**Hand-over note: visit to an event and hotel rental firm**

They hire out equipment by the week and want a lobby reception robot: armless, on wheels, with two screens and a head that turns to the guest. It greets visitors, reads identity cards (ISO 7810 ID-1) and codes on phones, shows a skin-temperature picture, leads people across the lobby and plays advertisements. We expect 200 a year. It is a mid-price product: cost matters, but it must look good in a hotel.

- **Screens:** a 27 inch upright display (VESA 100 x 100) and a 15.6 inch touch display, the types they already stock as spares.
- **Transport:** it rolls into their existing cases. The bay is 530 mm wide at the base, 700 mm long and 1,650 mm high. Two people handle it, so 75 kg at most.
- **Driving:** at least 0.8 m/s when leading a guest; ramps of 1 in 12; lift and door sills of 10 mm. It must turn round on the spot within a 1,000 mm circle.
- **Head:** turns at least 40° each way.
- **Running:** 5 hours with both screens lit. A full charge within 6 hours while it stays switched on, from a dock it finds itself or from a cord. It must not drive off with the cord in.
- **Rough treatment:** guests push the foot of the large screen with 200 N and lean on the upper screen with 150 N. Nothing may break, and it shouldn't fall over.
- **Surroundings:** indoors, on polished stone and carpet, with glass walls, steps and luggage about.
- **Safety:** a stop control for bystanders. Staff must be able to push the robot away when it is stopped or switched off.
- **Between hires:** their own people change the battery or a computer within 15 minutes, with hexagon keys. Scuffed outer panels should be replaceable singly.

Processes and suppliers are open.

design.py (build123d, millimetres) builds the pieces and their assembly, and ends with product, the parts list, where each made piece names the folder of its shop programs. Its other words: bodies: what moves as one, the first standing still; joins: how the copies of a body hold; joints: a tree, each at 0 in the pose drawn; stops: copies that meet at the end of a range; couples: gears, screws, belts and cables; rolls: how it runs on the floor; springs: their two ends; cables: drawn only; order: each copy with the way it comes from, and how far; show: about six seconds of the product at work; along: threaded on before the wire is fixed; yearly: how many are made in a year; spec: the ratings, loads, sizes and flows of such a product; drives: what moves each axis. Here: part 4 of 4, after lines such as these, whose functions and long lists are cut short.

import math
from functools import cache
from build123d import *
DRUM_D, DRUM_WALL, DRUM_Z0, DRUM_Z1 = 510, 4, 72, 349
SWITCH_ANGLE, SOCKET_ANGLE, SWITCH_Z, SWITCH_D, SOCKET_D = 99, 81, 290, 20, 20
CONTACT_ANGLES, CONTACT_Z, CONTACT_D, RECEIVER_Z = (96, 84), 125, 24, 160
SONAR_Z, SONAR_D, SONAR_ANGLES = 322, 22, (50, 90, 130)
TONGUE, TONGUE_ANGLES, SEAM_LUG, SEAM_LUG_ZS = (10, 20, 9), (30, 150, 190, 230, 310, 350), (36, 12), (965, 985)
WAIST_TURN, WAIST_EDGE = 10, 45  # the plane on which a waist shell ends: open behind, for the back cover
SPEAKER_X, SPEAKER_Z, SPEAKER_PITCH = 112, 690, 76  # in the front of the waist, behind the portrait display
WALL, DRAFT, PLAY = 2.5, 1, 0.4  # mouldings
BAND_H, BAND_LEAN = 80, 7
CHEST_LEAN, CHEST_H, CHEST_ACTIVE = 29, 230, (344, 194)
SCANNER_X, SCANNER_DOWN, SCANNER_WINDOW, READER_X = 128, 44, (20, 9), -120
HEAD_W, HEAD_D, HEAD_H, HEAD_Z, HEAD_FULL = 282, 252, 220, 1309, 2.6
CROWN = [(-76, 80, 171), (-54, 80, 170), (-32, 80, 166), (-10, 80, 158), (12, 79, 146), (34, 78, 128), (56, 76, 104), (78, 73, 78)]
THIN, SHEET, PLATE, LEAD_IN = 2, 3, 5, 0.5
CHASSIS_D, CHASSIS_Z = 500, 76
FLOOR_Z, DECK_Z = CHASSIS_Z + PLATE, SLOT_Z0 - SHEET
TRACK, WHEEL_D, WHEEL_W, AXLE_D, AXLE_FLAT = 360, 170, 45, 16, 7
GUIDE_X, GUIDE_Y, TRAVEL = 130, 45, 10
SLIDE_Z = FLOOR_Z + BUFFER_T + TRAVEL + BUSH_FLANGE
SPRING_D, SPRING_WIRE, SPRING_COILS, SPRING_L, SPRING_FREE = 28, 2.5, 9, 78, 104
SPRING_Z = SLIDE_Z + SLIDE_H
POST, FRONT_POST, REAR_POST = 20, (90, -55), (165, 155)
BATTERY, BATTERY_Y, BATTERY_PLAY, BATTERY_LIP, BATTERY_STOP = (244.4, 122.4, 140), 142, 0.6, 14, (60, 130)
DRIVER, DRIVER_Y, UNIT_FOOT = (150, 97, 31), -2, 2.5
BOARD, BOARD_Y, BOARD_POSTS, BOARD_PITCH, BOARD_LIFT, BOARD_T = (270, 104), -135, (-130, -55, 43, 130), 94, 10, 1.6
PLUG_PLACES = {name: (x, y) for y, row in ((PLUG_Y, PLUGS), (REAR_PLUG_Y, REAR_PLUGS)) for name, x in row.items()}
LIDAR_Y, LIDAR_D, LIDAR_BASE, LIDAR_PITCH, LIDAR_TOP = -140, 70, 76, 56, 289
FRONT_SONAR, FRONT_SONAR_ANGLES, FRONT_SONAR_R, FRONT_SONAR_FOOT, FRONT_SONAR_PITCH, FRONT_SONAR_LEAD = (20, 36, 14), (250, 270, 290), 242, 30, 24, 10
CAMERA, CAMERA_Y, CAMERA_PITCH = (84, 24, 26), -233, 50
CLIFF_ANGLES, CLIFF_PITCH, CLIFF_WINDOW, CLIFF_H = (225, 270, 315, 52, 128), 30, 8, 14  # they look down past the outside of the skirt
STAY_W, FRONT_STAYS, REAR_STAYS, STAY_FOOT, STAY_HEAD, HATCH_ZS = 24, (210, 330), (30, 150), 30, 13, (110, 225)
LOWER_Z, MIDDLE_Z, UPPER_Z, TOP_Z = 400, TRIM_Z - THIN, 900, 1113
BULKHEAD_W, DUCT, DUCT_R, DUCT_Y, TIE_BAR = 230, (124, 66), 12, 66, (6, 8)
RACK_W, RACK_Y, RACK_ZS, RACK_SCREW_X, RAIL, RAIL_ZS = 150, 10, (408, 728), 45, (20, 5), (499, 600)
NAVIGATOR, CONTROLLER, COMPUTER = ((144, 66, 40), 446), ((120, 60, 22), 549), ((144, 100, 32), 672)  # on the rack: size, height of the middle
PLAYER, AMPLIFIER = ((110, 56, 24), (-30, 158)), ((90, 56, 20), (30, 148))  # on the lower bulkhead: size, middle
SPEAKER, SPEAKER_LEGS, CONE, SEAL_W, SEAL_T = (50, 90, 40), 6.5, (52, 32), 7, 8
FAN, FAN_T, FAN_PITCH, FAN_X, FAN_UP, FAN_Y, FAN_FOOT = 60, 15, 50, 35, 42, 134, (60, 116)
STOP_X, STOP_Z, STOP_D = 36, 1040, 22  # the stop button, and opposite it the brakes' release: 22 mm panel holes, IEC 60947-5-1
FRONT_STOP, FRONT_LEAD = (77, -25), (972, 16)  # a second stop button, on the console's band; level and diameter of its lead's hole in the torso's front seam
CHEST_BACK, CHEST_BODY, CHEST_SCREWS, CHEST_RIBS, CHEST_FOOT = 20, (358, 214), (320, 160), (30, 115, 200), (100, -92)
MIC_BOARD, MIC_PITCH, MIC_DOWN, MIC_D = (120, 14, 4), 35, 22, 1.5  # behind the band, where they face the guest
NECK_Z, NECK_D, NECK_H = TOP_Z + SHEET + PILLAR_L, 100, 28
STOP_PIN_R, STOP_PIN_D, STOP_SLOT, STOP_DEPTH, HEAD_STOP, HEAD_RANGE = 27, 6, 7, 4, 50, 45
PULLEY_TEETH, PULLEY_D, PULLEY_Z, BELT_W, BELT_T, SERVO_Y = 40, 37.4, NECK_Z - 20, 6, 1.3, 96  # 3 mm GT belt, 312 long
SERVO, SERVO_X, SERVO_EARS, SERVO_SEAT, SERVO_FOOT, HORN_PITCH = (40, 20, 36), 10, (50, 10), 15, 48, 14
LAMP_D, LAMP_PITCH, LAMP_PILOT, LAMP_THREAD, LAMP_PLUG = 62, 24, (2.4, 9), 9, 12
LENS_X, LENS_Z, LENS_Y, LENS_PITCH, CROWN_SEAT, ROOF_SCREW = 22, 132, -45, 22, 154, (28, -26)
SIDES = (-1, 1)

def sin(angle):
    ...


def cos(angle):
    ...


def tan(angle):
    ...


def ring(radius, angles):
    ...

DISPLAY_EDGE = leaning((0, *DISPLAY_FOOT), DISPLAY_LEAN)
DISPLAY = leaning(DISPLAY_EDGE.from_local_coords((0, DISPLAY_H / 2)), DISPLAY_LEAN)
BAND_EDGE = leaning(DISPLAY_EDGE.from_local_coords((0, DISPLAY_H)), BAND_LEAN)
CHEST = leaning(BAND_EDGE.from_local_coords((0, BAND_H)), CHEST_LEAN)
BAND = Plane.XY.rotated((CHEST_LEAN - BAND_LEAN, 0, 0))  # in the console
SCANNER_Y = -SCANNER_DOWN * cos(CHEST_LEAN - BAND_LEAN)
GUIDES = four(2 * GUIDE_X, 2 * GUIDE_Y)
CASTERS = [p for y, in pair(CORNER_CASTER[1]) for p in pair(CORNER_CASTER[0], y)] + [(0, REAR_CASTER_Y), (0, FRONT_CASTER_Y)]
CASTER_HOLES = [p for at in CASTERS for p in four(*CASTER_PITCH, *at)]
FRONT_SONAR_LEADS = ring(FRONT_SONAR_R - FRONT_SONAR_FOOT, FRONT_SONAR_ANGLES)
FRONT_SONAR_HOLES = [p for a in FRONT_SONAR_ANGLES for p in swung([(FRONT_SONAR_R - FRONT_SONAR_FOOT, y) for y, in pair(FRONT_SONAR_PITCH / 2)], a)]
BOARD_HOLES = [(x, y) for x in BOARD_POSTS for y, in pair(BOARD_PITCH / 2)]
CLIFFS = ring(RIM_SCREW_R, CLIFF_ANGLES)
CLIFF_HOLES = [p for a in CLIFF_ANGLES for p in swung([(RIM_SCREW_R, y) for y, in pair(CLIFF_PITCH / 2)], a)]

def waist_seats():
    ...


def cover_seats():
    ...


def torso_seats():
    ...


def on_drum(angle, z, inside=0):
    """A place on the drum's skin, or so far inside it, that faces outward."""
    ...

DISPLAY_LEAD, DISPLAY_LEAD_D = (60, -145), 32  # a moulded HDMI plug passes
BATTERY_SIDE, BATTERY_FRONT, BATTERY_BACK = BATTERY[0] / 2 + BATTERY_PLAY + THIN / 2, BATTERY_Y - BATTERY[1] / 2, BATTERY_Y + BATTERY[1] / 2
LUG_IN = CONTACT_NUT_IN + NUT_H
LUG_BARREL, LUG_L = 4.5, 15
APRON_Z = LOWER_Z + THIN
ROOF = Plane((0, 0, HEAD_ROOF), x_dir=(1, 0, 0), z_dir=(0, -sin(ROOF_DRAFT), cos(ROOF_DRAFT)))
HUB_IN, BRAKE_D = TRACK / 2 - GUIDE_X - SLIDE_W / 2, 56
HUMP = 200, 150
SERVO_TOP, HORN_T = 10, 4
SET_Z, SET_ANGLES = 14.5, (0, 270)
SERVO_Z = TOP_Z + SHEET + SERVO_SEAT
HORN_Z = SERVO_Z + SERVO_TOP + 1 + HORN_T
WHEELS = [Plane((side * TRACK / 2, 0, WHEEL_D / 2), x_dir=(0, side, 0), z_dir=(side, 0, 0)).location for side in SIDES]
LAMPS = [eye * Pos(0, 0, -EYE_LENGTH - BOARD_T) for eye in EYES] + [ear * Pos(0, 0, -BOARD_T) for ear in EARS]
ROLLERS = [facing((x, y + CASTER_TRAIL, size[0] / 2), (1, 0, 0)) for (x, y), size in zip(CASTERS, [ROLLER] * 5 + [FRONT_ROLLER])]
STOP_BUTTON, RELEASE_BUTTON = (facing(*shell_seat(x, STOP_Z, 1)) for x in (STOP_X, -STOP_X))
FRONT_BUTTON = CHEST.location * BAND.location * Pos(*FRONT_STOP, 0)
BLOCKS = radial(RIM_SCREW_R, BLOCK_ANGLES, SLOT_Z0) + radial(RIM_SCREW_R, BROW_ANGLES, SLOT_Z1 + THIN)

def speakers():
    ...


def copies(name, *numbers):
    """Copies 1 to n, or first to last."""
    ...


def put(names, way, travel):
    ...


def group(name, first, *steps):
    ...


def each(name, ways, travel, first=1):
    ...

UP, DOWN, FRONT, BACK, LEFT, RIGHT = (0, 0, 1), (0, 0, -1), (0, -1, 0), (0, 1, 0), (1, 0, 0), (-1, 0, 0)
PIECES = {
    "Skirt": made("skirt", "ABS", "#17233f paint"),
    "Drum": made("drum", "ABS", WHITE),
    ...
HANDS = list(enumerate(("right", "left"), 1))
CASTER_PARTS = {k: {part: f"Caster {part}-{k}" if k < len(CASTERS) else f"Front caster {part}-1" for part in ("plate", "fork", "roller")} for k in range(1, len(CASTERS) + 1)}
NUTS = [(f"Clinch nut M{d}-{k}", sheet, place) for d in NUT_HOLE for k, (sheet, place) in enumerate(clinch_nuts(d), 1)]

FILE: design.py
BODIES = {
    "frame": ["Chassis plate-1"],
    **{f"{hand} carrier": [f"Wheel carrier-{k}", f"Hub stator-{k}", f"Axle cap-{k}", *copies("Guide bush", 4 * k - 3, 4 * k), *copies("Axle screw", 2 * k - 1, 2 * k)] for k, hand in HANDS},
    **{f"{hand} wheel": [f"Hub wheel-{k}"] for k, hand in HANDS},
    **{f"caster {k}": [parts["fork"]] for k, parts in CASTER_PARTS.items()},
    **{f"roller {k}": [parts["roller"]] for k, parts in CASTER_PARTS.items()},
    "servo output": ["Servo horn-1", "Servo pulley-1", *copies("Horn screw", 2)],
    "head": [name for piece, count in {
        "Neck shaft": 1, "Bearing inner ring": 1, "Thrust washer": 1, "Stop pin": 1, "Neck pulley": 1, "Set screw": 2, "Head carrier": 1, "Carrier screw": 4, "Head front": 1, "Face insert": 4,
        "Face screw": 4, "Head back": 1, "Head screw": 4, "Visor": 1, "Eye ring": 2, "Pupil": 2, "Ear": 2, "Lamp board": 4, "Eye screw": 4, "Ear screw": 4, "Crown": 1, "Crown window": 1,
        "Camera bracket": 1, "Crown screw": 2, "Colour camera": 1, "Thermal camera": 1, "Camera screw": 4, "Roof screw": 2}.items() for name in copies(piece, count)]
    + [nut for nut, sheet, place in NUTS if sheet in ("Head carrier-1", "Camera bracket-1")],
}

JOINS = [
    # the frame is MIG welded in a fixture, which holds the bulkheads and the display's plate at their heights
    *[[tube, plate, "weld"] for tube in copies("Upright", 4) for plate in ("Frame foot-1", "Lower bulkhead-1", "Middle bulkhead-1", "Upper bulkhead-1", "Top plate-1")],
    *[[f"Outrigger-{k}", other, "weld"] for k in (1, 2) for other in (f"Upright-{k}", "Display plate-1")],
    *[[rail, tube, "weld"] for rail in copies("Rack rail", 2) for tube in copies("Upright", 2)],
    *[[f"Guide bush-{k}", f"Wheel carrier-{(k + 3) // 4}", "press"] for k in range(1, 9)],
    *[[f"Buffer-{k + 4}", f"Spring rod-{k}", "glue"] for k in range(1, 5)],
    *[[name, "Chassis plate-1", "glue"] for name in copies("Buffer", 4)],
    *[[name, "Drum-1", "glue"] for name in copies("Drum block", len(BLOCKS)) + copies("Drum tongue", len(TONGUE_ANGLES)) + copies("Sonar", 3)],
    # bonded in a jig, with a methacrylate that fills the wedge to the leaning wall
    *[[f"{name}-{k}", f"{shell} {hand}-1", "glue"] for k, hand in HANDS for name, shell in (("Waist former", "Waist"), ("Torso former", "Torso"), ("Seam lug", "Torso"))],
    ["Screen gasket-1", "Console-1", "glue"],
    ["Dock receiver-1", "Rear hatch-1", "glue"],
    *[[f"Speaker seal-{k}", f"Speaker-{k}", "glue"] for k, hand in HANDS],
    *[[nut, sheet, "press"] for nut, sheet, place in NUTS],
    *[[name, "Chest plate-1", "weld"] for name in copies("Weld nut", 2)],
    ["Neck grommet-1", "Top plate-1", "snap"],
    ["Battery pad-1", "Battery strap-1", "glue"],
    ["Bearing outer ring-1", "Neck block-1", "press"],
    ["Bearing inner ring-1", "Neck shaft-1", "press"],
    ["Thrust washer-1", "Neck shaft-1", "press"],  # a push fit: the head's weight keeps it against the flange
    ["Stop pin-1", "Neck shaft-1", "press"],
    # the knurled inserts are melted in, not pressed cold
    *[[name, "Head front-1", "press"] for name in copies("Face insert", 4)],
    *[[name, "Console-1", "press"] for name in copies("Scanner insert", 2)],
    *[[f"Wing insert-{k}", "Wing right-1" if k <= 3 else "Wing left-1", "press"] for k in range(1, 7)],
    *[[name, "Head front-1", "glue"] for name in ["Visor-1", *copies("Eye ring", 2), *copies("Ear", 2)]],
    *[[f"Pupil-{k}", f"Eye ring-{k}", "glue"] for k in (1, 2)],
    ["Crown window-1", "Crown-1", "glue"],
    # these two are held by double-sided tape
    ["Card reader-1", "Console-1", "glue"],
    ["Microphone array-1", "Console-1", "glue"],
]

JOINTS = [
    # each wheel rises 10 over a sill, and drops 10 into a dip of the floor
    *[{"name": f"{hand} suspension", "type": "slide", "on": "frame", "moves": f"{hand} carrier", "at": [*GUIDES[2 * k - 1], SLIDE_Z], "axis": UP, "range": [-TRAVEL, TRAVEL]} for k, hand in HANDS],
    *[{"name": f"{hand} wheel", "type": "hinge", "on": f"{hand} carrier", "moves": f"{hand} wheel", "at": WHEELS[k - 1].position, "axis": LEFT} for k, hand in HANDS],
    *[{"name": f"swivel {k}", "type": "hinge", "on": "frame", "moves": f"caster {k}", "at": [x, y, CHASSIS_Z], "axis": UP} for k, (x, y) in enumerate(CASTERS, 1)],
    *[{"name": f"roller {k}", "type": "hinge", "on": f"caster {k}", "moves": f"roller {k}", "at": place.position, "axis": LEFT} for k, place in enumerate(ROLLERS, 1)],
    # this is the controller's range; the stop pin meets the end of its slot 5 degrees further on
    {"name": "head yaw", "type": "hinge", "on": "frame", "moves": "head", "at": [0, 0, NECK_Z], "axis": UP, "range": [-HEAD_RANGE, HEAD_RANGE]},
    {"name": "servo output", "type": "hinge", "on": "frame", "moves": "servo output", "at": [0, SERVO_Y, HORN_Z], "axis": UP},
]

CHEST_OUT, CHEST_IN, DISPLAY_OUT, DISPLAY_IN = tuple(CHEST.z_dir), tuple(-CHEST.z_dir), tuple(DISPLAY.z_dir), tuple(-DISPLAY.z_dir)
BAND_OUT, BAND_IN = tuple(BAND_EDGE.z_dir), tuple(-BAND_EDGE.z_dir)


def normals(seats):
    return [tuple(normal) for point, normal in seats]


def wheel_steps(k):
    bushes, rods = range(4 * k - 3, 4 * k + 1), (2 * k - 1, 2 * k)
    return [
        group(f"wheel {k}", [f"Wheel carrier-{k}"], put([f"Guide bush-{n}" for n in bushes[::2]], DOWN, 15), put([f"Guide bush-{n}" for n in bushes[1::2]], UP, 15),
              put([f"Hub stator-{k}", f"Hub wheel-{k}"], DOWN, 180), put([f"Axle cap-{k}"], DOWN, 90), put(copies("Axle screw", *rods), DOWN, 90)),
        put([f"@wheel {k}"], UP, 180), put(copies("Wheel spring", *rods), UP, 90),
        *[group(f"rod {n}", [f"Spring rod-{n}"], put([f"Buffer-{n + 4}"], DOWN, 110)) for n in rods], put([f"@rod {n}" for n in rods], UP, 180), put(copies("Rod screw", *rods), DOWN, 80),
    ]


def lamp_steps(name, first, board, fixings, inward):
    return group(name, [first], put([f"Lamp board-{board}"], inward, 20), put(fixings, inward, 20))


def with_nuts(sheet, name):
    """A sheet gets its clinch nuts before anything else."""
    ways = {}
    for nut, host, place in NUTS:
        if host == sheet:
            ways.setdefault(tuple(round(v, 4) for v in Plane(place).z_dir), []).append(nut)
    return group(name, [sheet], *[put(names, way, 8) for way, names in ways.items()])


def outward(*angles):
    return [(x, y, 0) for x, y in ring(1, angles)]


def waist_steps(k, hand, side):
    out = Plane(speakers()[k - 1]).z_dir
    return [group(f"speaker {k}", [f"Speaker-{k}"], put([f"Speaker seal-{k}"], out, 20)),
            group(f"{hand} waist", [f"Waist {hand}-1"], put([f"Waist former-{k}"], (-side, 0, 0), 200), put([f"@speaker {k}"], -out, 60), put(copies("Speaker screw", 2 * k - 1, 2 * k), out, 20)),
            put([f"@{hand} waist"], (side * cos(WAIST_TURN), -sin(WAIST_TURN), 0), 280)]


def extended(steps, *more):
    return {**steps, "steps": [*steps["steps"], *more]}


def torso_steps(k, hand, inward, out, button, seat):
    wing_fixings, back = (3 * k - 2, 3 * k), Plane(seat).z_dir
    return [group(f"{hand} wing", [f"Wing {hand}-1"], put(copies("Wing insert", *wing_fixings), inward, 60)),
            group(f"{hand} torso", [f"Torso {hand}-1"], put([f"Torso former-{k}", f"Seam lug-{k}"], inward, 200), put([f"@{hand} wing"], out, 80), put(copies("Wing screw", *wing_fixings), inward, 200),
                  put([f"{button}-1"], back, 50), put([f"{button} nut-1"], -back, 40)),
            put([f"@{hand} torso"], out, 260)]


def contact_steps():
    inward = outward(*[a + 180 for a in CONTACT_ANGLES])
    stack = ("Contact washer", 1), ("Contact nut", 1), ("Contact lug", 1), ("Contact spring washer", 1), ("Contact nut", 3)
    return each("Charging contact", outward(*CONTACT_ANGLES), 25) + [step for name, first in stack for step in each(name, inward, 20, first)]


def order():
    return [
        {"put": ["Chassis plate-1"]},
        put(["Ballast-1"], DOWN, 30), put(copies("Ballast screw", 2), DOWN, 40),
        *[put(list(parts.values()), DOWN, 80) for parts in CASTER_PARTS.values()], put(copies("Caster screw", len(CASTER_HOLES)), DOWN, 80),
        put(copies("Buffer", 4), UP, 50), *wheel_steps(1), *wheel_steps(2),
        put(copies("Floor sensor", len(CLIFFS)), UP, 80), put(copies("Floor sensor screw", len(CLIFF_HOLES)), UP, 80),
        put(["Motor driver-1"], UP, 180), put(copies("Driver screw", 4), UP, 180),
        put(copies("Board spacer", len(BOARD_HOLES)), UP, 180), put(["Power board-1"], UP, 180), put(copies("Board screw", len(BOARD_HOLES)), UP, 180),
        put(["Battery tray-1"], UP, 180), put(copies("Tray screw", 4), UP, 180), put(copies("Deck post", 4), UP, 180), put(copies("Post screw", 4), DOWN, 80),
        *[with_nuts(f"Hatch stay-{k}", f"stay {k}") for k in range(1, 5)], put([f"@stay {k}" for k in range(1, 5)], UP, 180), put(copies("Stay foot screw", 4), UP, 180),
        group("sensors", ["Sensor shelf-1"], put(["Lidar-1", "Depth camera-1"], UP, 40), put(copies("Sensor screw", 6), DOWN, 20)),
        extended(with_nuts("Deck-1", "deck"), put(["@sensors"], DOWN, 50), put(copies("Shelf screw", 4), DOWN, 40)),
        put(["@deck"], UP, 50), put(copies("Deck screw", 2) + copies("Rod screw", 5, 6) + copies("Stay head screw", 4), UP, 60),
        put(copies("Front sonar", len(FRONT_SONAR_ANGLES)), UP, 50), put(copies("Sonar screw", len(FRONT_SONAR_HOLES)), UP, 50),
        with_nuts("Lidar hood-1", "hood"), put(["@hood"], UP, 50), put(copies("Hood screw", 2), UP, 60),
        put(["Skirt-1"], DOWN, 90), put(copies("Skirt screw", 6), DOWN, 90),
        group("drum", ["Drum-1"], put(copies("Drum block", len(BLOCKS)), UP, 110), put(copies("Drum tongue", len(TONGUE_ANGLES)), UP, 30),
              put(["Main switch-1"], *outward(SWITCH_ANGLE), 40), put(["Switch nut-1"], *outward(SWITCH_ANGLE + 180), 40),
              put(["Charging socket-1"], *outward(SOCKET_ANGLE), 30), put(["Socket nut-1"], *outward(SOCKET_ANGLE + 180), 30)),
        put(["@drum"], UP, 110), put(copies("Drum screw", len(BLOCKS)), UP, 110),
        *[with_nuts(f"{name}-1", name.lower()) for name in ("Lower bulkhead", "Middle bulkhead", "Upper bulkhead", "Top plate")],
        group("frame", ["Frame foot-1"], put(copies("Upright", 4), UP, 20), put(["@lower bulkhead"], UP, 760), put(copies("Rack rail", 2), FRONT, 260), put(copies("Outrigger", 2), FRONT, 260), put(["Display plate-1"], DISPLAY_OUT, 50),
              put(["@middle bulkhead"], UP, 400), put(["@upper bulkhead"], UP, 260), put(["@top plate"], UP, 50), put(["Neck grommet-1"], UP, 20)),
        extended(with_nuts("Rack-1", "rack"), put(["Navigation computer-1", "Base controller-1", "Interaction computer-1"], BACK, 20), put(copies("Unit screw", 12), BACK, 50)),
        put(["@frame"], UP, 110), put(copies("Frame bolt", 2) + copies("Frame screw", 2), UP, 880),
        *each("Sonar", outward(*SONAR_ANGLES), 30),
        put(["@rack"], BACK, 290), put(copies("Rack screw", 4), BACK, 290),
        put(["Advertising player-1", "Amplifier-1"], UP, 40), put(copies("Unit screw", 13, 20), UP, 40),
        extended(with_nuts("Twin bracket-1", "fans"), put(copies("Fan", 2), BACK, 20), put(copies("Fan screw", 8), BACK, 30)),
        {"put": ["@fans"], "path": [[0, 0, -40], [0, 160, 0]]}, put(copies("Bracket screw", 2), DOWN, 20),
        # the thrust bearing comes apart: its shaft washer is pressed on first, with the flange on the anvil, and its race lies loose in the block
        group("shaft", ["Neck shaft-1"], put(["Stop pin-1"], DOWN, 70), put(["Thrust washer-1"], DOWN, 70)),
        group("neck", ["Neck block-1"], put(["Bearing outer ring-1", "Bearing inner ring-1"], DOWN, 20), put(["Thrust race-1"], UP, 20), put(["@shaft"], UP, 70),
              put(["Neck pulley-1"], DOWN, 30), *each("Set screw", outward(*SET_ANGLES), 45)),
        put(copies("Neck pillar", 4), UP, 20), put(["@neck"], UP, 60), put(copies("Pillar screw", 4), UP, 70),
        *[with_nuts(f"Servo bracket-{k}", f"servo bracket {k}") for k in (1, 2)],
        put(["@servo bracket 1", "@servo bracket 2"], UP, 110), put(copies("Servo bracket screw", 2), UP, 110), put(["Neck servo-1", "Servo horn-1"], UP, 120), put(copies("Servo screw", 4), UP, 100),
        put(["Servo pulley-1"], UP, 80), put(copies("Horn screw", 2), UP, 80),
        {"put": ["Neck belt-1"], "in_place": "wound"},  # the closed belt is passed under the shaft's end and over both pulleys, with the servo slid forward
        put(["Yoke-1"], UP, 120), put(copies("Yoke screw", 4), UP, 40), with_nuts("Head carrier-1", "carrier"), put(["@carrier"], UP, 20), put(copies("Carrier screw", 4), UP, 170),
        extended(with_nuts("Camera bracket-1", "cameras"), put(["Colour camera-1", "Thermal camera-1"], FRONT, 30), put(copies("Camera screw", 4), BACK, 40)),
        *[lamp_steps(f"eye {k}", f"Eye ring-{k}", k, copies("Eye screw", 2 * k - 1, 2 * k), BACK) for k in (1, 2)],
        *[lamp_steps(f"ear {k}", f"Ear-{k}", k + 2, copies("Ear screw", 2 * k - 1, 2 * k), inward) for k, inward in ((1, LEFT), (2, RIGHT))],
        group("face", ["Head front-1"], put(copies("Face insert", 4), BACK, 90), put(["Visor-1"], FRONT, 50), put(["@eye 1", "@eye 2"], BACK, 140), put(copies("Pupil", 2), FRONT, 20),
              put(["@ear 1", "@ear 2"], BACK, 50), put(["@cameras"], UP, 50), put(copies("Roof screw", 2), -ROOF.z_dir, 20)),
        put(["@face"], FRONT, 260), put(copies("Face screw", 4), BACK, 170), put(["Head back-1"], BACK, 260), put(copies("Head screw", 4), BACK, 70),
        group("crown", ["Crown-1"], put(["Crown window-1"], FRONT, 60)), put(["@crown"], UP, 100), put(copies("Crown screw", 2), UP, 30),
        group("chest plate", ["Chest plate-1"], put(copies("Weld nut", 2), UP, 8)),
        group("console", ["Console-1"], put(copies("Scanner insert", 2), CHEST_IN, 30), put(["Card reader-1", "Microphone array-1", "Code scanner-1"], CHEST_IN, 50), put(copies("Scanner screw", 2), CHEST_IN, 30),
              put(["Stop button-2"], BAND_OUT, 50), put(["Stop button nut-2"], BAND_IN, 40),
              put(["Screen gasket-1"], CHEST_OUT, 30), put(["Chest screen-1", "Chest glass-1"], CHEST_OUT, 30), put(["@chest plate"], CHEST_IN, 40), put(copies("Chest screw", 4), CHEST_IN, 70)),
        put(["@console"], FRONT, 220), put(copies("Console screw", 2), DOWN, 20),
        *[step for (k, hand), side in zip(HANDS, SIDES) for step in waist_steps(k, hand, side)], *each("Waist screw", normals(waist_seats()), 20),
        *each("Waist trim", (RIGHT, LEFT), 260), *each("Trim lip", (RIGHT, LEFT), 260), put(copies("Trim screw", 4) + copies("Former screw", 4), UP, 25),
        *torso_steps(1, "right", LEFT, RIGHT, "Release button", RELEASE_BUTTON), *torso_steps(2, "left", RIGHT, LEFT, "Stop button", STOP_BUTTON),
        *each("Torso screw", normals(torso_seats()), 20),
        put(copies("Display socket", 4), DISPLAY_OUT, 150), put(copies("Display screw", 4), DISPLAY_OUT, 150),
        group("display", ["Display tray-1"], put(["Portrait display-1", "Portrait glass-1"], DISPLAY_OUT, 60), put(copies("Display stud", 4), DISPLAY_IN, 20)),
        put(["@display"], DISPLAY_OUT, 150), put(copies("Locking screw", 2), RIGHT, 200), put(copies("Locking screw", 3, 4), LEFT, 200),
        # what is opened for service goes in last
        put(["Battery-1"], BACK, 220), group("strap", ["Battery strap-1"], put(["Battery pad-1"], FRONT, 60)), put(["@strap"], BACK, 110), put(copies("Strap screw", 2), BACK, 110),
        put(["Front hatch-1"], FRONT, 280), *each("Hatch screw", outward(*[a for a in FRONT_STAYS for z in HATCH_ZS]), 20),
        group("rear hatch", ["Rear hatch-1"], *contact_steps(), put(["Dock receiver-1"], BACK, 30)),
        put(["@rear hatch"], BACK, 280), *each("Hatch screw", outward(*[a for a in REAR_STAYS for z in HATCH_ZS]), 20, 5),
        put(["Neck lid-1"], BACK, 90), put(copies("Lid screw", 2), UP, 70),
        put(["Back cover-1"], BACK, 110), *each("Cover screw", normals(cover_seats()), 20),
    ]


# ---------------------------------------------------------------- the wiring
BEND = 3.6  # a cable's radius at a corner, in diameters
RED, BLACK, GREY, BLUE, YELLOW = "#b3261e plastic", "black rubber", "grey plastic", "#2457a6 plastic", "#e0b000 plastic"
UNDER_DECK, REAR_LANE = DECK_Z - 14, DUCT_Y + 22


def cable(d, finish, *corners, on="frame", fixed=0):
    """Laid along the corners and rounded at each; all but the first few, which are fixed, move with the body `on`."""
    points = [Vector(corner) for corner in corners]
    ways = [(b - a).normalized() for a, b in zip(points, points[1:])]
    through = [(0, points[0], ways[0])]
    for k, (a, b) in enumerate(zip(ways, ways[1:]), 1):
        reach = max(BEND * d * tan(a.get_angle(b) / 2), d)
        through += [(k, points[k] - a * reach, a), (k, points[k] + b * reach, b)]
    through.append((len(ways), points[-1], ways[-1]))
    return {"d": d, "finish": finish, "through": [["frame" if k < fixed else on, list(point), list(way)] for k, point, way in through]}


def twin(d, across, *corners, **bodies):
    """A red and a black wire, side by side."""
    through = cable(2 * d, RED, *corners, **bodies)["through"]
    beside = lambda way: (Vector(across) - Vector(way) * Vector(across).dot(Vector(way))).normalized() * d / 2
    return [{"d": d, "finish": colour, "through": [[body, list(Vector(point) + beside(way) * side), way] for body, point, way in through]} for side, colour in zip(SIDES, (BLACK, RED))]


def plug(name, beside=0):
    """Out of a plug of the power board, and back over the board to between the front posts."""
    x, y, z = beside - PLUG_PLACES[name][0], BOARD_Y - PLUG_PLACES[name][1], FLOOR_Z + BOARD_LIFT + BOARD_T
    return [(x, y, z), (x, y, z + 60), (x / 2, FRONT_POST[1] - POST, z + 75)]


def socket(unit, side, up, out=19):
    """Out of a socket in the end of a unit on the rack."""
    (width, length, height), z = unit
    return [(side * (width / 2 - 11 + reach), RACK_Y + (SHEET + height) / 2, z + up) for reach in (0, out)]


def apron_socket(unit, across):
    """Out of a socket in the front of a unit on the lower bulkhead, to behind the duct's bar."""
    (width, length, height), (x, y) = unit
    return [(x + across, reach, APRON_Z + height / 2) for reach in (y - width / 2 + 11, REAR_LANE)]


def driver_socket(side, along, out, rise):
    """Out of a socket of the motor driver, and up."""
    end, y, z = DRIVER[0] / 2 - 11, DRIVER_Y + along, FLOOR_Z + DRIVER[2] / 2
    return [(side * end, y, z), (side * (end + out), y, z), (side * (end + out), y, z + rise)]


def motor_lead(side, hand):
    """Phases and sensors. Its loop follows the carrier."""
    start = driver_socket(side, 32, 28, 80)
    x, y, top = start[-1]
    return cable(6, BLACK, *start, (x, -22, top), (x, 0, WHEEL_D / 2), (side * TRACK / 2, 0, WHEEL_D / 2), on=f"{hand} carrier", fixed=4)


def brake_lead(side, hand):
    """From the power board to the top of a brake's case. Its loop follows the carrier."""
    start = plug("brakes", 2.5 * side + 2.5)[:2]
    x, top = side * (TRACK / 2 - (HUB_IN + WHEEL_W / 2) / 2), start[1][2] + 15
    return cable(3, BLACK, *start, (x - side * 15, FRONT_POST[1] - POST - 5, top), (x, -GUIDE_Y - 20, top), (x, 0, top), (x, 0, (WHEEL_D + BRAKE_D) / 2), on=f"{hand} carrier", fixed=3)


def from_drum(angle, z, *depths):
    return [on_drum(angle, z, depth).position for depth in depths]


def dock_lead(side, angle, colour):
    """From a contact's lug over the battery to the power board. It parts at a plug behind the hatch, as the receiver's lead does."""
    lug, = from_drum(angle, CONTACT_Z + LUG_L, LUG_IN + LUG_BARREL / 2)
    lane_x = 74 + 2 * side
    return cable(3, colour, lug, (lug.X, lug.Y, UNDER_DECK), (lane_x, BATTERY_Y, UNDER_DECK), (lane_x, DUCT_Y - 30, UNDER_DECK), *plug("dock", 2.5 * side)[::-1])


def panel_lead(side, angle, depth):
    """From the main switch or the charging socket over the deck and down the duct."""
    x = side * (DUCT[0] / 2 - 14)
    return cable(5, RED, *from_drum(angle, SWITCH_Z, depth, 70), (x, REAR_LANE, SWITCH_Z), (x, REAR_LANE, UNDER_DECK - 3), (x + side * 20, DUCT_Y - 10, UNDER_DECK - 3),
                 (x + side * 20, -DUCT_Y, UNDER_DECK - 30), *plug("panel", 2.5 * side)[1::-1])


def pilot_lead():
    """From the charging socket's two pilot contacts, beside its power lead."""
    x = DUCT[0] / 2 - 22
    return cable(3, YELLOW, *from_drum(SOCKET_ANGLE, SWITCH_Z + 6, 16, 70), (x, REAR_LANE, SWITCH_Z + 6), (x, REAR_LANE, UNDER_DECK - 3), (x, -DUCT_Y, UNDER_DECK - 30), *plug("pilot")[1::-1])


def pack_lead(x, z):
    """Out of the pack's front, between the tray's stops."""
    return [(x, BATTERY_FRONT, z), (x, DRIVER_Y + 25, z)]

def lane(unit, x, up):
    """From a socket round into the cable's lane in the duct."""
    start, (out, y, z) = socket(unit, math.copysign(1, x), up, 24)
    return [start, (out, y, z), (out, DUCT_Y, z), (x, DUCT_Y, z)]


def to_base(unit, x, up, z=UNDER_DECK - 25):
    return [*lane(unit, x, up), (x, DUCT_Y, z)]


def to_head(unit, x, up, across):
    return [*lane(unit, x, up), (x, DUCT_Y, UPPER_Z + 80), (*across, TOP_Z - 50)]


def at(place, *points):
    return [(place * Pos(point)).position for point in points]


def lamp_plug(k, side):
    return at(LAMPS[k], (0, side * LAMP_PLUG, 0), (0, side * LAMP_PLUG, -17))


def floor_lead(k, lane_x, up):
    """To a front sensor over the power board; to a rear one along the side of the battery."""
    x, y = CLIFFS[k]
    low, high, aside = FLOOR_Z + 40, FLOOR_Z + 105, math.copysign(BATTERY_SIDE + 16, x)
    front = [*to_base(CONTROLLER, lane_x, up), (x / 4, FRONT_POST[1] - 2 * POST, high), (x, y, high)]
    rear = [*to_base(CONTROLLER, lane_x, up, low), (aside, DUCT_Y + 3, low), (aside, REAR_POST[1] + POST / 2, low), (x, y, low)]
    return cable(3, GREY, *(front if y < 0 else rear), (x, y, FLOOR_Z + CLIFF_H))


def sonar_lead(angle, up):
    return from_drum(angle, SONAR_Z + up, 20, 50)


def front_sonar_lead(k, across, z):
    x, y = FRONT_SONAR_LEADS[k]
    return [(x + across, y, DECK_Z - 1), (x + across, y, z)]


def display_lead(side):
    """From a socket under the display's hump, through its own hole in the tray and in the waist."""
    x, y = DISPLAY_LEAD
    return at(DISPLAY.location, (side * x, -HUMP[1] / 2, -28), (side * x, y, -28), (side * x, y, -130))


def speaker_lead(side, speaker):
    """Round the outside of the frame. It parts at a plug when the shell comes off."""
    start = apron_socket(AMPLIFIER, 3 * side - 8)
    return twin(1.5, (0.6, 0.3, 1), *start, (*start[-1][:2], LOWER_Z + 80), (side * 115, 145, LOWER_Z + 160), (side * 125, -40, SPEAKER_Z), *at(speaker, (0, 0, -SPEAKER[2] - 30), (0, 0, -SPEAKER[2])))


def cables():
    fan_z, lens_z = MIDDLE_Z - FAN_UP, HEAD_Z + LENS_Z
    chest, servo_foot, supply = CHEST.location, SERVO_Z + SERVO_TOP - SERVO[2], driver_socket(1, -32, 26, 55)
    contact = lambda across, up, button=STOP_BUTTON: [point + Vector(across, 0, up) for point in at(button, (0, 0, -32), (0, 0, -56))]
    receiver = from_drum(90, RECEIVER_Z, 20, 34)
    return [
        cable(8, RED, *pack_lead(14, FLOOR_Z + 85), *plug("battery")[::-1]),
        cable(5, RED, *pack_lead(30, FLOOR_Z + 100), *plug("charge")[::-1]),
        cable(3, BLUE, *pack_lead(-25, FLOOR_Z + 55), *driver_socket(-1, -32, 13, 40)[::-1]),
        panel_lead(-1, SWITCH_ANGLE, 26), panel_lead(1, SOCKET_ANGLE, 16), pilot_lead(),
        *map(dock_lead, SIDES, CONTACT_ANGLES, (BLACK, RED)),
        cable(3, GREY, *to_base(CONTROLLER, 22, 10, UNDER_DECK - 5), (0, receiver[1].Y, UNDER_DECK - 5), *receiver[::-1]),
        cable(7, RED, *plug("driver")[:2], (30, *supply[-1][1:]), *supply[::-1]),
        cable(3, YELLOW, *plug("quick stop")[:2], *driver_socket(1, -16, 13, 40)[::-1]),
        *[lead(side, hand) for side, (k, hand) in zip(SIDES, HANDS) for lead in (motor_lead, brake_lead)],
        cable(3, BLACK, *plug("brakes", -5)[:2], (FRONT_POST[0] - POST, FRONT_POST[1] - POST - 5, FLOOR_Z + 85), *driver_socket(1, 16, 13, 70)[::-1]),
        cable(4, BLUE, *contact(0, 0, RELEASE_BUTTON), (-14, DUCT_Y - 8, STOP_Z - 45), (-14, DUCT_Y - 8, UNDER_DECK - 20), (40, FRONT_POST[1] - POST, UNDER_DECK - 50), *plug("release")[1::-1]),
        cable(4, RED, *to_base(NAVIGATOR, -55, -16), *plug("navigator")[::-1]),
        cable(3, RED, *to_base(CONTROLLER, -27, 4, UNDER_DECK - 50), *plug("controller")[::-1]),
        cable(4, GREY, *to_base(CONTROLLER, 27, 4, UNDER_DECK - 35), *plug("signals")[::-1]),
        cable(4, RED, *to_base(COMPUTER, -10, -32), *plug("computer")[::-1]),
        cable(5, RED, *display_lead(1), (40, -90, LOWER_Z + 50), (40, -90, LOWER_Z - 50), (18, DUCT_Y - 20, LOWER_Z - 70), (18, DUCT_Y - 20, UNDER_DECK), *plug("display")[::-1]),
        *[cable(4, RED, *start, (*start[-1][:2], LOWER_Z - 55), (x, REAR_LANE, LOWER_Z - 85), (x, DUCT_Y - 20, LOWER_Z - 115), (x, DUCT_Y - 20, z), *plug(name)[::-1])
          for name, start, x, z in (("player", apron_socket(PLAYER, -8), 4, UNDER_DECK - 40), ("amplifier", apron_socket(AMPLIFIER, 16), 11, UNDER_DECK - 15))],
        cable(4, YELLOW, *contact(-5, -4), (-4, DUCT_Y, STOP_Z - 30), (-4, DUCT_Y, UNDER_DECK - 50), *plug("stop")[::-1]),
        cable(4, RED, *contact(5, -4), (14, DUCT_Y - 8, STOP_Z - 45), (-4, DUCT_Y - 8, UPPER_Z + 20), (-4, DUCT_Y - 8, UNDER_DECK - 5), *plug("servo")[::-1]),
        cable(4, RED, *contact(0, 6), (SERVO_X + 14, SERVO_Y, servo_foot - 30), (SERVO_X + 14, SERVO_Y, servo_foot)),
        # both contacts of the front stop button, through the torso's front seam
        cable(4, YELLOW, *contact(8, 4), (50, 40, STOP_Z - 25), (0, -120, FRONT_LEAD[0]), *at(FRONT_BUTTON, (-FRONT_STOP[0], 0, -48), (0, 0, -48), (0, 0, -32))),
        cable(3, BLUE, *to_base(CONTROLLER, -37, -8), *driver_socket(-1, -16, 13, 50)[::-1]),
        cable(3.5, BLACK, *to_base(NAVIGATOR, 48, 0, UNDER_DECK), (20, LIDAR_Y + LIDAR_BASE / 2 + 40, UNDER_DECK), (20, LIDAR_Y + LIDAR_BASE / 2, UNDER_DECK)),
        cable(3.5, BLACK, *to_base(NAVIGATOR, 55, -16, UNDER_DECK + 4), (60, CAMERA_Y + 32, UNDER_DECK), (25, CAMERA_Y + 32, UNDER_DECK), (25, CAMERA_Y + CAMERA[1] / 2, UNDER_DECK)),
        *[floor_lead(k, x, up) for k, (x, up) in enumerate(((-32, -2), (32, -2), (37, -8), (42, -14), (-42, -14)))],
        cable(3, GREY, *to_base(CONTROLLER, -22, 10, SONAR_Z), *sonar_lead(SONAR_ANGLES[1], 0)[::-1]),
        *[cable(3, GREY, *sonar_lead(SONAR_ANGLES[1], up), *sonar_lead(angle, up)[::-1]) for angle, up in zip(SONAR_ANGLES[::2], (-6, 6))],
        cable(3, GREY, *to_base(CONTROLLER, -47, 17, UNDER_DECK - 12), (FRONT_SONAR_LEADS[0][0], LIDAR_Y, UNDER_DECK - 12), *front_sonar_lead(0, -2, UNDER_DECK - 12)[::-1]),
        *[cable(3, GREY, *front_sonar_lead(k, 2, UNDER_DECK - 7), *front_sonar_lead(k + 1, -2, UNDER_DECK - 7)[::-1]) for k in (0, 1)],
        cable(3, BLUE, *socket(NAVIGATOR, -1, 16, 13), *socket(CONTROLLER, -1, -20, 22)[::-1]),
        cable(4, BLUE, *socket(NAVIGATOR, 1, 16, 26), *socket(COMPUTER, 1, -16, 26)[::-1]),
        cable(6, BLACK, *display_lead(-1), (-17, -90, LOWER_Z + 50), (-17, -90, LOWER_Z - 55), (-17, REAR_LANE, LOWER_Z - 55), *apron_socket(PLAYER, 8)[::-1]),
        cable(4, BLACK, *apron_socket(AMPLIFIER, 8), (38, REAR_LANE, fan_z - 120), (96, DUCT_Y - 10, fan_z - 70), *socket(COMPUTER, 1, 32, 35)[::-1]),
        *[wire for side, speaker in zip(SIDES, speakers()) for wire in speaker_lead(side, speaker)],
        *[wire for side in SIDES for wire in twin(1.3, (0, 0, 1), *socket(COMPUTER, side, 16), (side * 79, DUCT_Y, fan_z - 20), (side * FAN_X, FAN_Y - 34, fan_z), (side * FAN_X, FAN_Y, fan_z))],
        cable(3, GREY, *lane(COMPUTER, 12, -32), (12, DUCT_Y, STOP_Z - 60), (SERVO_X, SERVO_Y, STOP_Z + 20), (SERVO_X, SERVO_Y, servo_foot)),
        cable(5, BLACK, *at(chest, (20, CHEST_H - 40, -CHEST_BACK), (20, CHEST_H - 40, -CHEST_BACK - 70)), (20, -63, TOP_Z - 60), (24, DUCT_Y, UPPER_Z + 60), *lane(COMPUTER, 24, 0)[::-1]),
        cable(2.5, BLACK, *at(chest, (SCANNER_X, SCANNER_Y + 12, -40), (SCANNER_X, SCANNER_Y + 22, -40), (SCANNER_X, -4, -14), (SCANNER_X, (CHEST_H - CHEST_BODY[1]) / 2, -14))),
        cable(2.5, BLACK, *at(chest * BAND.location, (READER_X, 25 - BAND_H / 2, -WALL - 4)), *at(chest, (READER_X, (CHEST_H - CHEST_BODY[1]) / 2, -13))),
        cable(2.5, BLACK, *at(chest * BAND.location, (-30, MIC_BOARD[1] / 2 - MIC_DOWN, -WALL - MIC_BOARD[2] / 2 - 1)), *at(chest, (-30, (CHEST_H - CHEST_BODY[1]) / 2, -13))),
        # the head's leads part at plugs under the top plate
        *[cable(3.5, BLACK, *to_head(COMPUTER, x, up, (3 * side, -2)), (3 * side, -2, lens_z), (side * LENS_X, LENS_Y + 20, lens_z), (side * LENS_X, LENS_Y, lens_z), on="head", fixed=6)
          for side, x, up in ((-1, -28, 0), (1, -20, -16))],
        *twin(1.5, (1, 0.6, 1), *to_head(CONTROLLER, 4, 17, (0, 3.5)), (0, 3.5, HEAD_Z - 40), *lamp_plug(2, 1)[::-1], on="head", fixed=6),
        *[wire for a, b in (((2, -1), (0, 1)), ((0, -1), (1, 1)), ((1, -1), (3, 1))) for wire in twin(1.5, (0, 0, 1), *lamp_plug(*a), *lamp_plug(*b)[::-1], on="head")],
    ]


# Rails. The pack gives 25.6 V, 30 A lasting and 60 A for seconds, to the power board.
#   25.6 V, 12 A rated and 30 A with both wheels at peak torque: fuse F1 (30 A) and relay K1 (30 A) to the motor driver.
#   25.6 V, 5 A: fuse F2 (10 A) and the main switch to K1's coil and to five converters of 5 A each. Switched off, they and the driver are dead, on the dock too.
#   25.6 V, 0.9 A: both brakes, through a diode from the driver's brake output, or through another from the release button and its fuse F6, ahead of the main switch.
#     The driver lifts them with 24 V for 0.5 s, then holds them at a mean of 12 V and 0.4 A; D13 carries their current between the pulses.
#   5 V, 1.5 A (U1): base controller, which passes it on to floor sensors, sonars, the dock's receiver and the four lamp boards.
#   12 V, 2.5 A (U2): portrait display.   12 V, 2.5 A (U3): advertising player, neck servo.
#   12 V, 2.75 A (U4): interaction computer, with chest screen, fans and USB devices.   12 V, 2.7 A (U5): navigation computer with lidar and depth camera, amplifier.
# Stop buttons, the two in series (yellow leads): the first contact of either makes the driver stop both wheels, and K1 drops 1 s later, which lets the brakes fall in; its second cuts the neck servo's 12 V.
#   K1 closes again only when the base controller is reset and has seen the driver's supply dead (no welded contact), then switched on the precharge (Q2, R1, fuse F5)
#   and seen it rise. If it hasn't risen in 0.3 s, the precharge goes off again. With both off, the driver is dead.
# Release button (blue lead): while it is held, the brakes are lifted and K1 is open, and the robot can be pushed, stopped or switched off. The controller shuts down
#   with a tenth of the charge left for this. With no pack at all, the brakes slip at a push of 94 N, given low on the drum, long before the tyres skid.
# Charging, 29.2 V 8 A: dock and socket each go through a fuse and an ideal diode to the pack's charging port, and are dead without a charger.
#   With the robot's own 3.6 A, 4.4 A are left for the pack: 4.5 h switched on, 2.5 h switched off. The base controller senses the dock's voltage.
#   The cord's plug bridges the socket's two pilot contacts, which hold K1 and the precharge off: it can't drive with the cord in, live or not.
# Speed: 0.9 m/s only forward, where depth camera and front sonars have found the way free for 0.6 m (it stops in 0.34 m at 1.2 m/s2); otherwise 0.4 m/s, and 0.2 m/s backward,
#   from which the floor sensors stop it before a caster reaches an edge. A knock, seen by the inertial unit or in the motors' current, stops it.
#   Standing, the wheels hold with 3 N m each, and give way slowly to a push of more than 70 N.
# Hub motors, with their Hall sensors and encoders: motor driver, by the black leads through the axles. Brakes: power board. Motor driver and pack: CAN of the base controller.
# Neck servo with its encoder: serial bus from the interaction computer. Lidar, depth camera: USB of the navigation computer.
# Head cameras: USB of the interaction computer, through the hollow neck. Scanner, card reader, microphones: USB hub of the chest screen.
# Floor sensors, front and rear sonars and the dock's receiver: inputs of the base controller. Fans: headers of the interaction computer. Speakers: amplifier.

product = {
    "name": "Lobby reception robot",
    "yearly": 200,
    "pieces": PIECES,
    "bodies": BODIES,
    "joins": JOINS,
    "joints": JOINTS,
    "stops": [{"joint": f"{hand} suspension", "at": at, "between": [f"Guide bush-{bush}", f"Buffer-{buffer}"]}
              for k, hand in HANDS for at, bush, buffer in ((-TRAVEL, 4 * k - 1, 2 * k), (TRAVEL, 4 * k, 2 * k + 4))],
    "springs": [{"copy": f"Wheel spring-{n}", "from": [f"{hand} carrier", [*GUIDES[n - 1], SPRING_Z]], "to": ["frame", [*GUIDES[n - 1], SPRING_Z + SPRING_L]]}
                for k, hand in HANDS for n in (2 * k - 1, 2 * k)],
    "couples": [{"follows": "servo output", "drive": "head yaw", "between": ["Servo pulley-1", "Neck pulley-1"], "belt": "Neck belt-1"}],
    "drives": [*[{"joint": f"{hand} wheel", "by": [f"Hub stator-{k}", f"Hub wheel-{k}"], "rated": 5, "peak": 12, "speed": 606, "brake": True} for k, hand in HANDS],
               {"joint": "head yaw", "by": ["Neck servo-1", "Servo horn-1"], "rated": 1.5, "peak": 3, "speed": 60}],
    "rolls": {"along": FRONT, "wheels": [[f"{hand} wheel", f"Hub wheel-{k}"] for k, hand in HANDS] + [[f"roller {k}", parts["roller"]] for k, parts in CASTER_PARTS.items()]},
    "cables": cables(),
    "order": order(),
    "show": [{"move": {"roll": 500}, "seconds": 1.5}, {"light": True, "move": {"head yaw": 40}, "seconds": 1}, {"move": {"head yaw": -40}, "seconds": 1.5},
             {"move": {"head yaw": 0}, "seconds": 1}, {"move": {"roll": 0}, "seconds": 1.5}],
    "spec": {"grams": 60000, "size": [DRUM_D, None, HEAD_Z + CROWN[0][2]], "volts": 25.6, "watts": 90, "run_hours": 5,
             # a guest pushes the foot of the portrait display, or leans on the chest screen
             "loads": [{"on": "Portrait display-1", "newtons": 200, "way": DISPLAY_IN, "at": DISPLAY_EDGE.origin}, {"on": "Chest screen-1", "newtons": 150, "way": CHEST_IN}]},
}
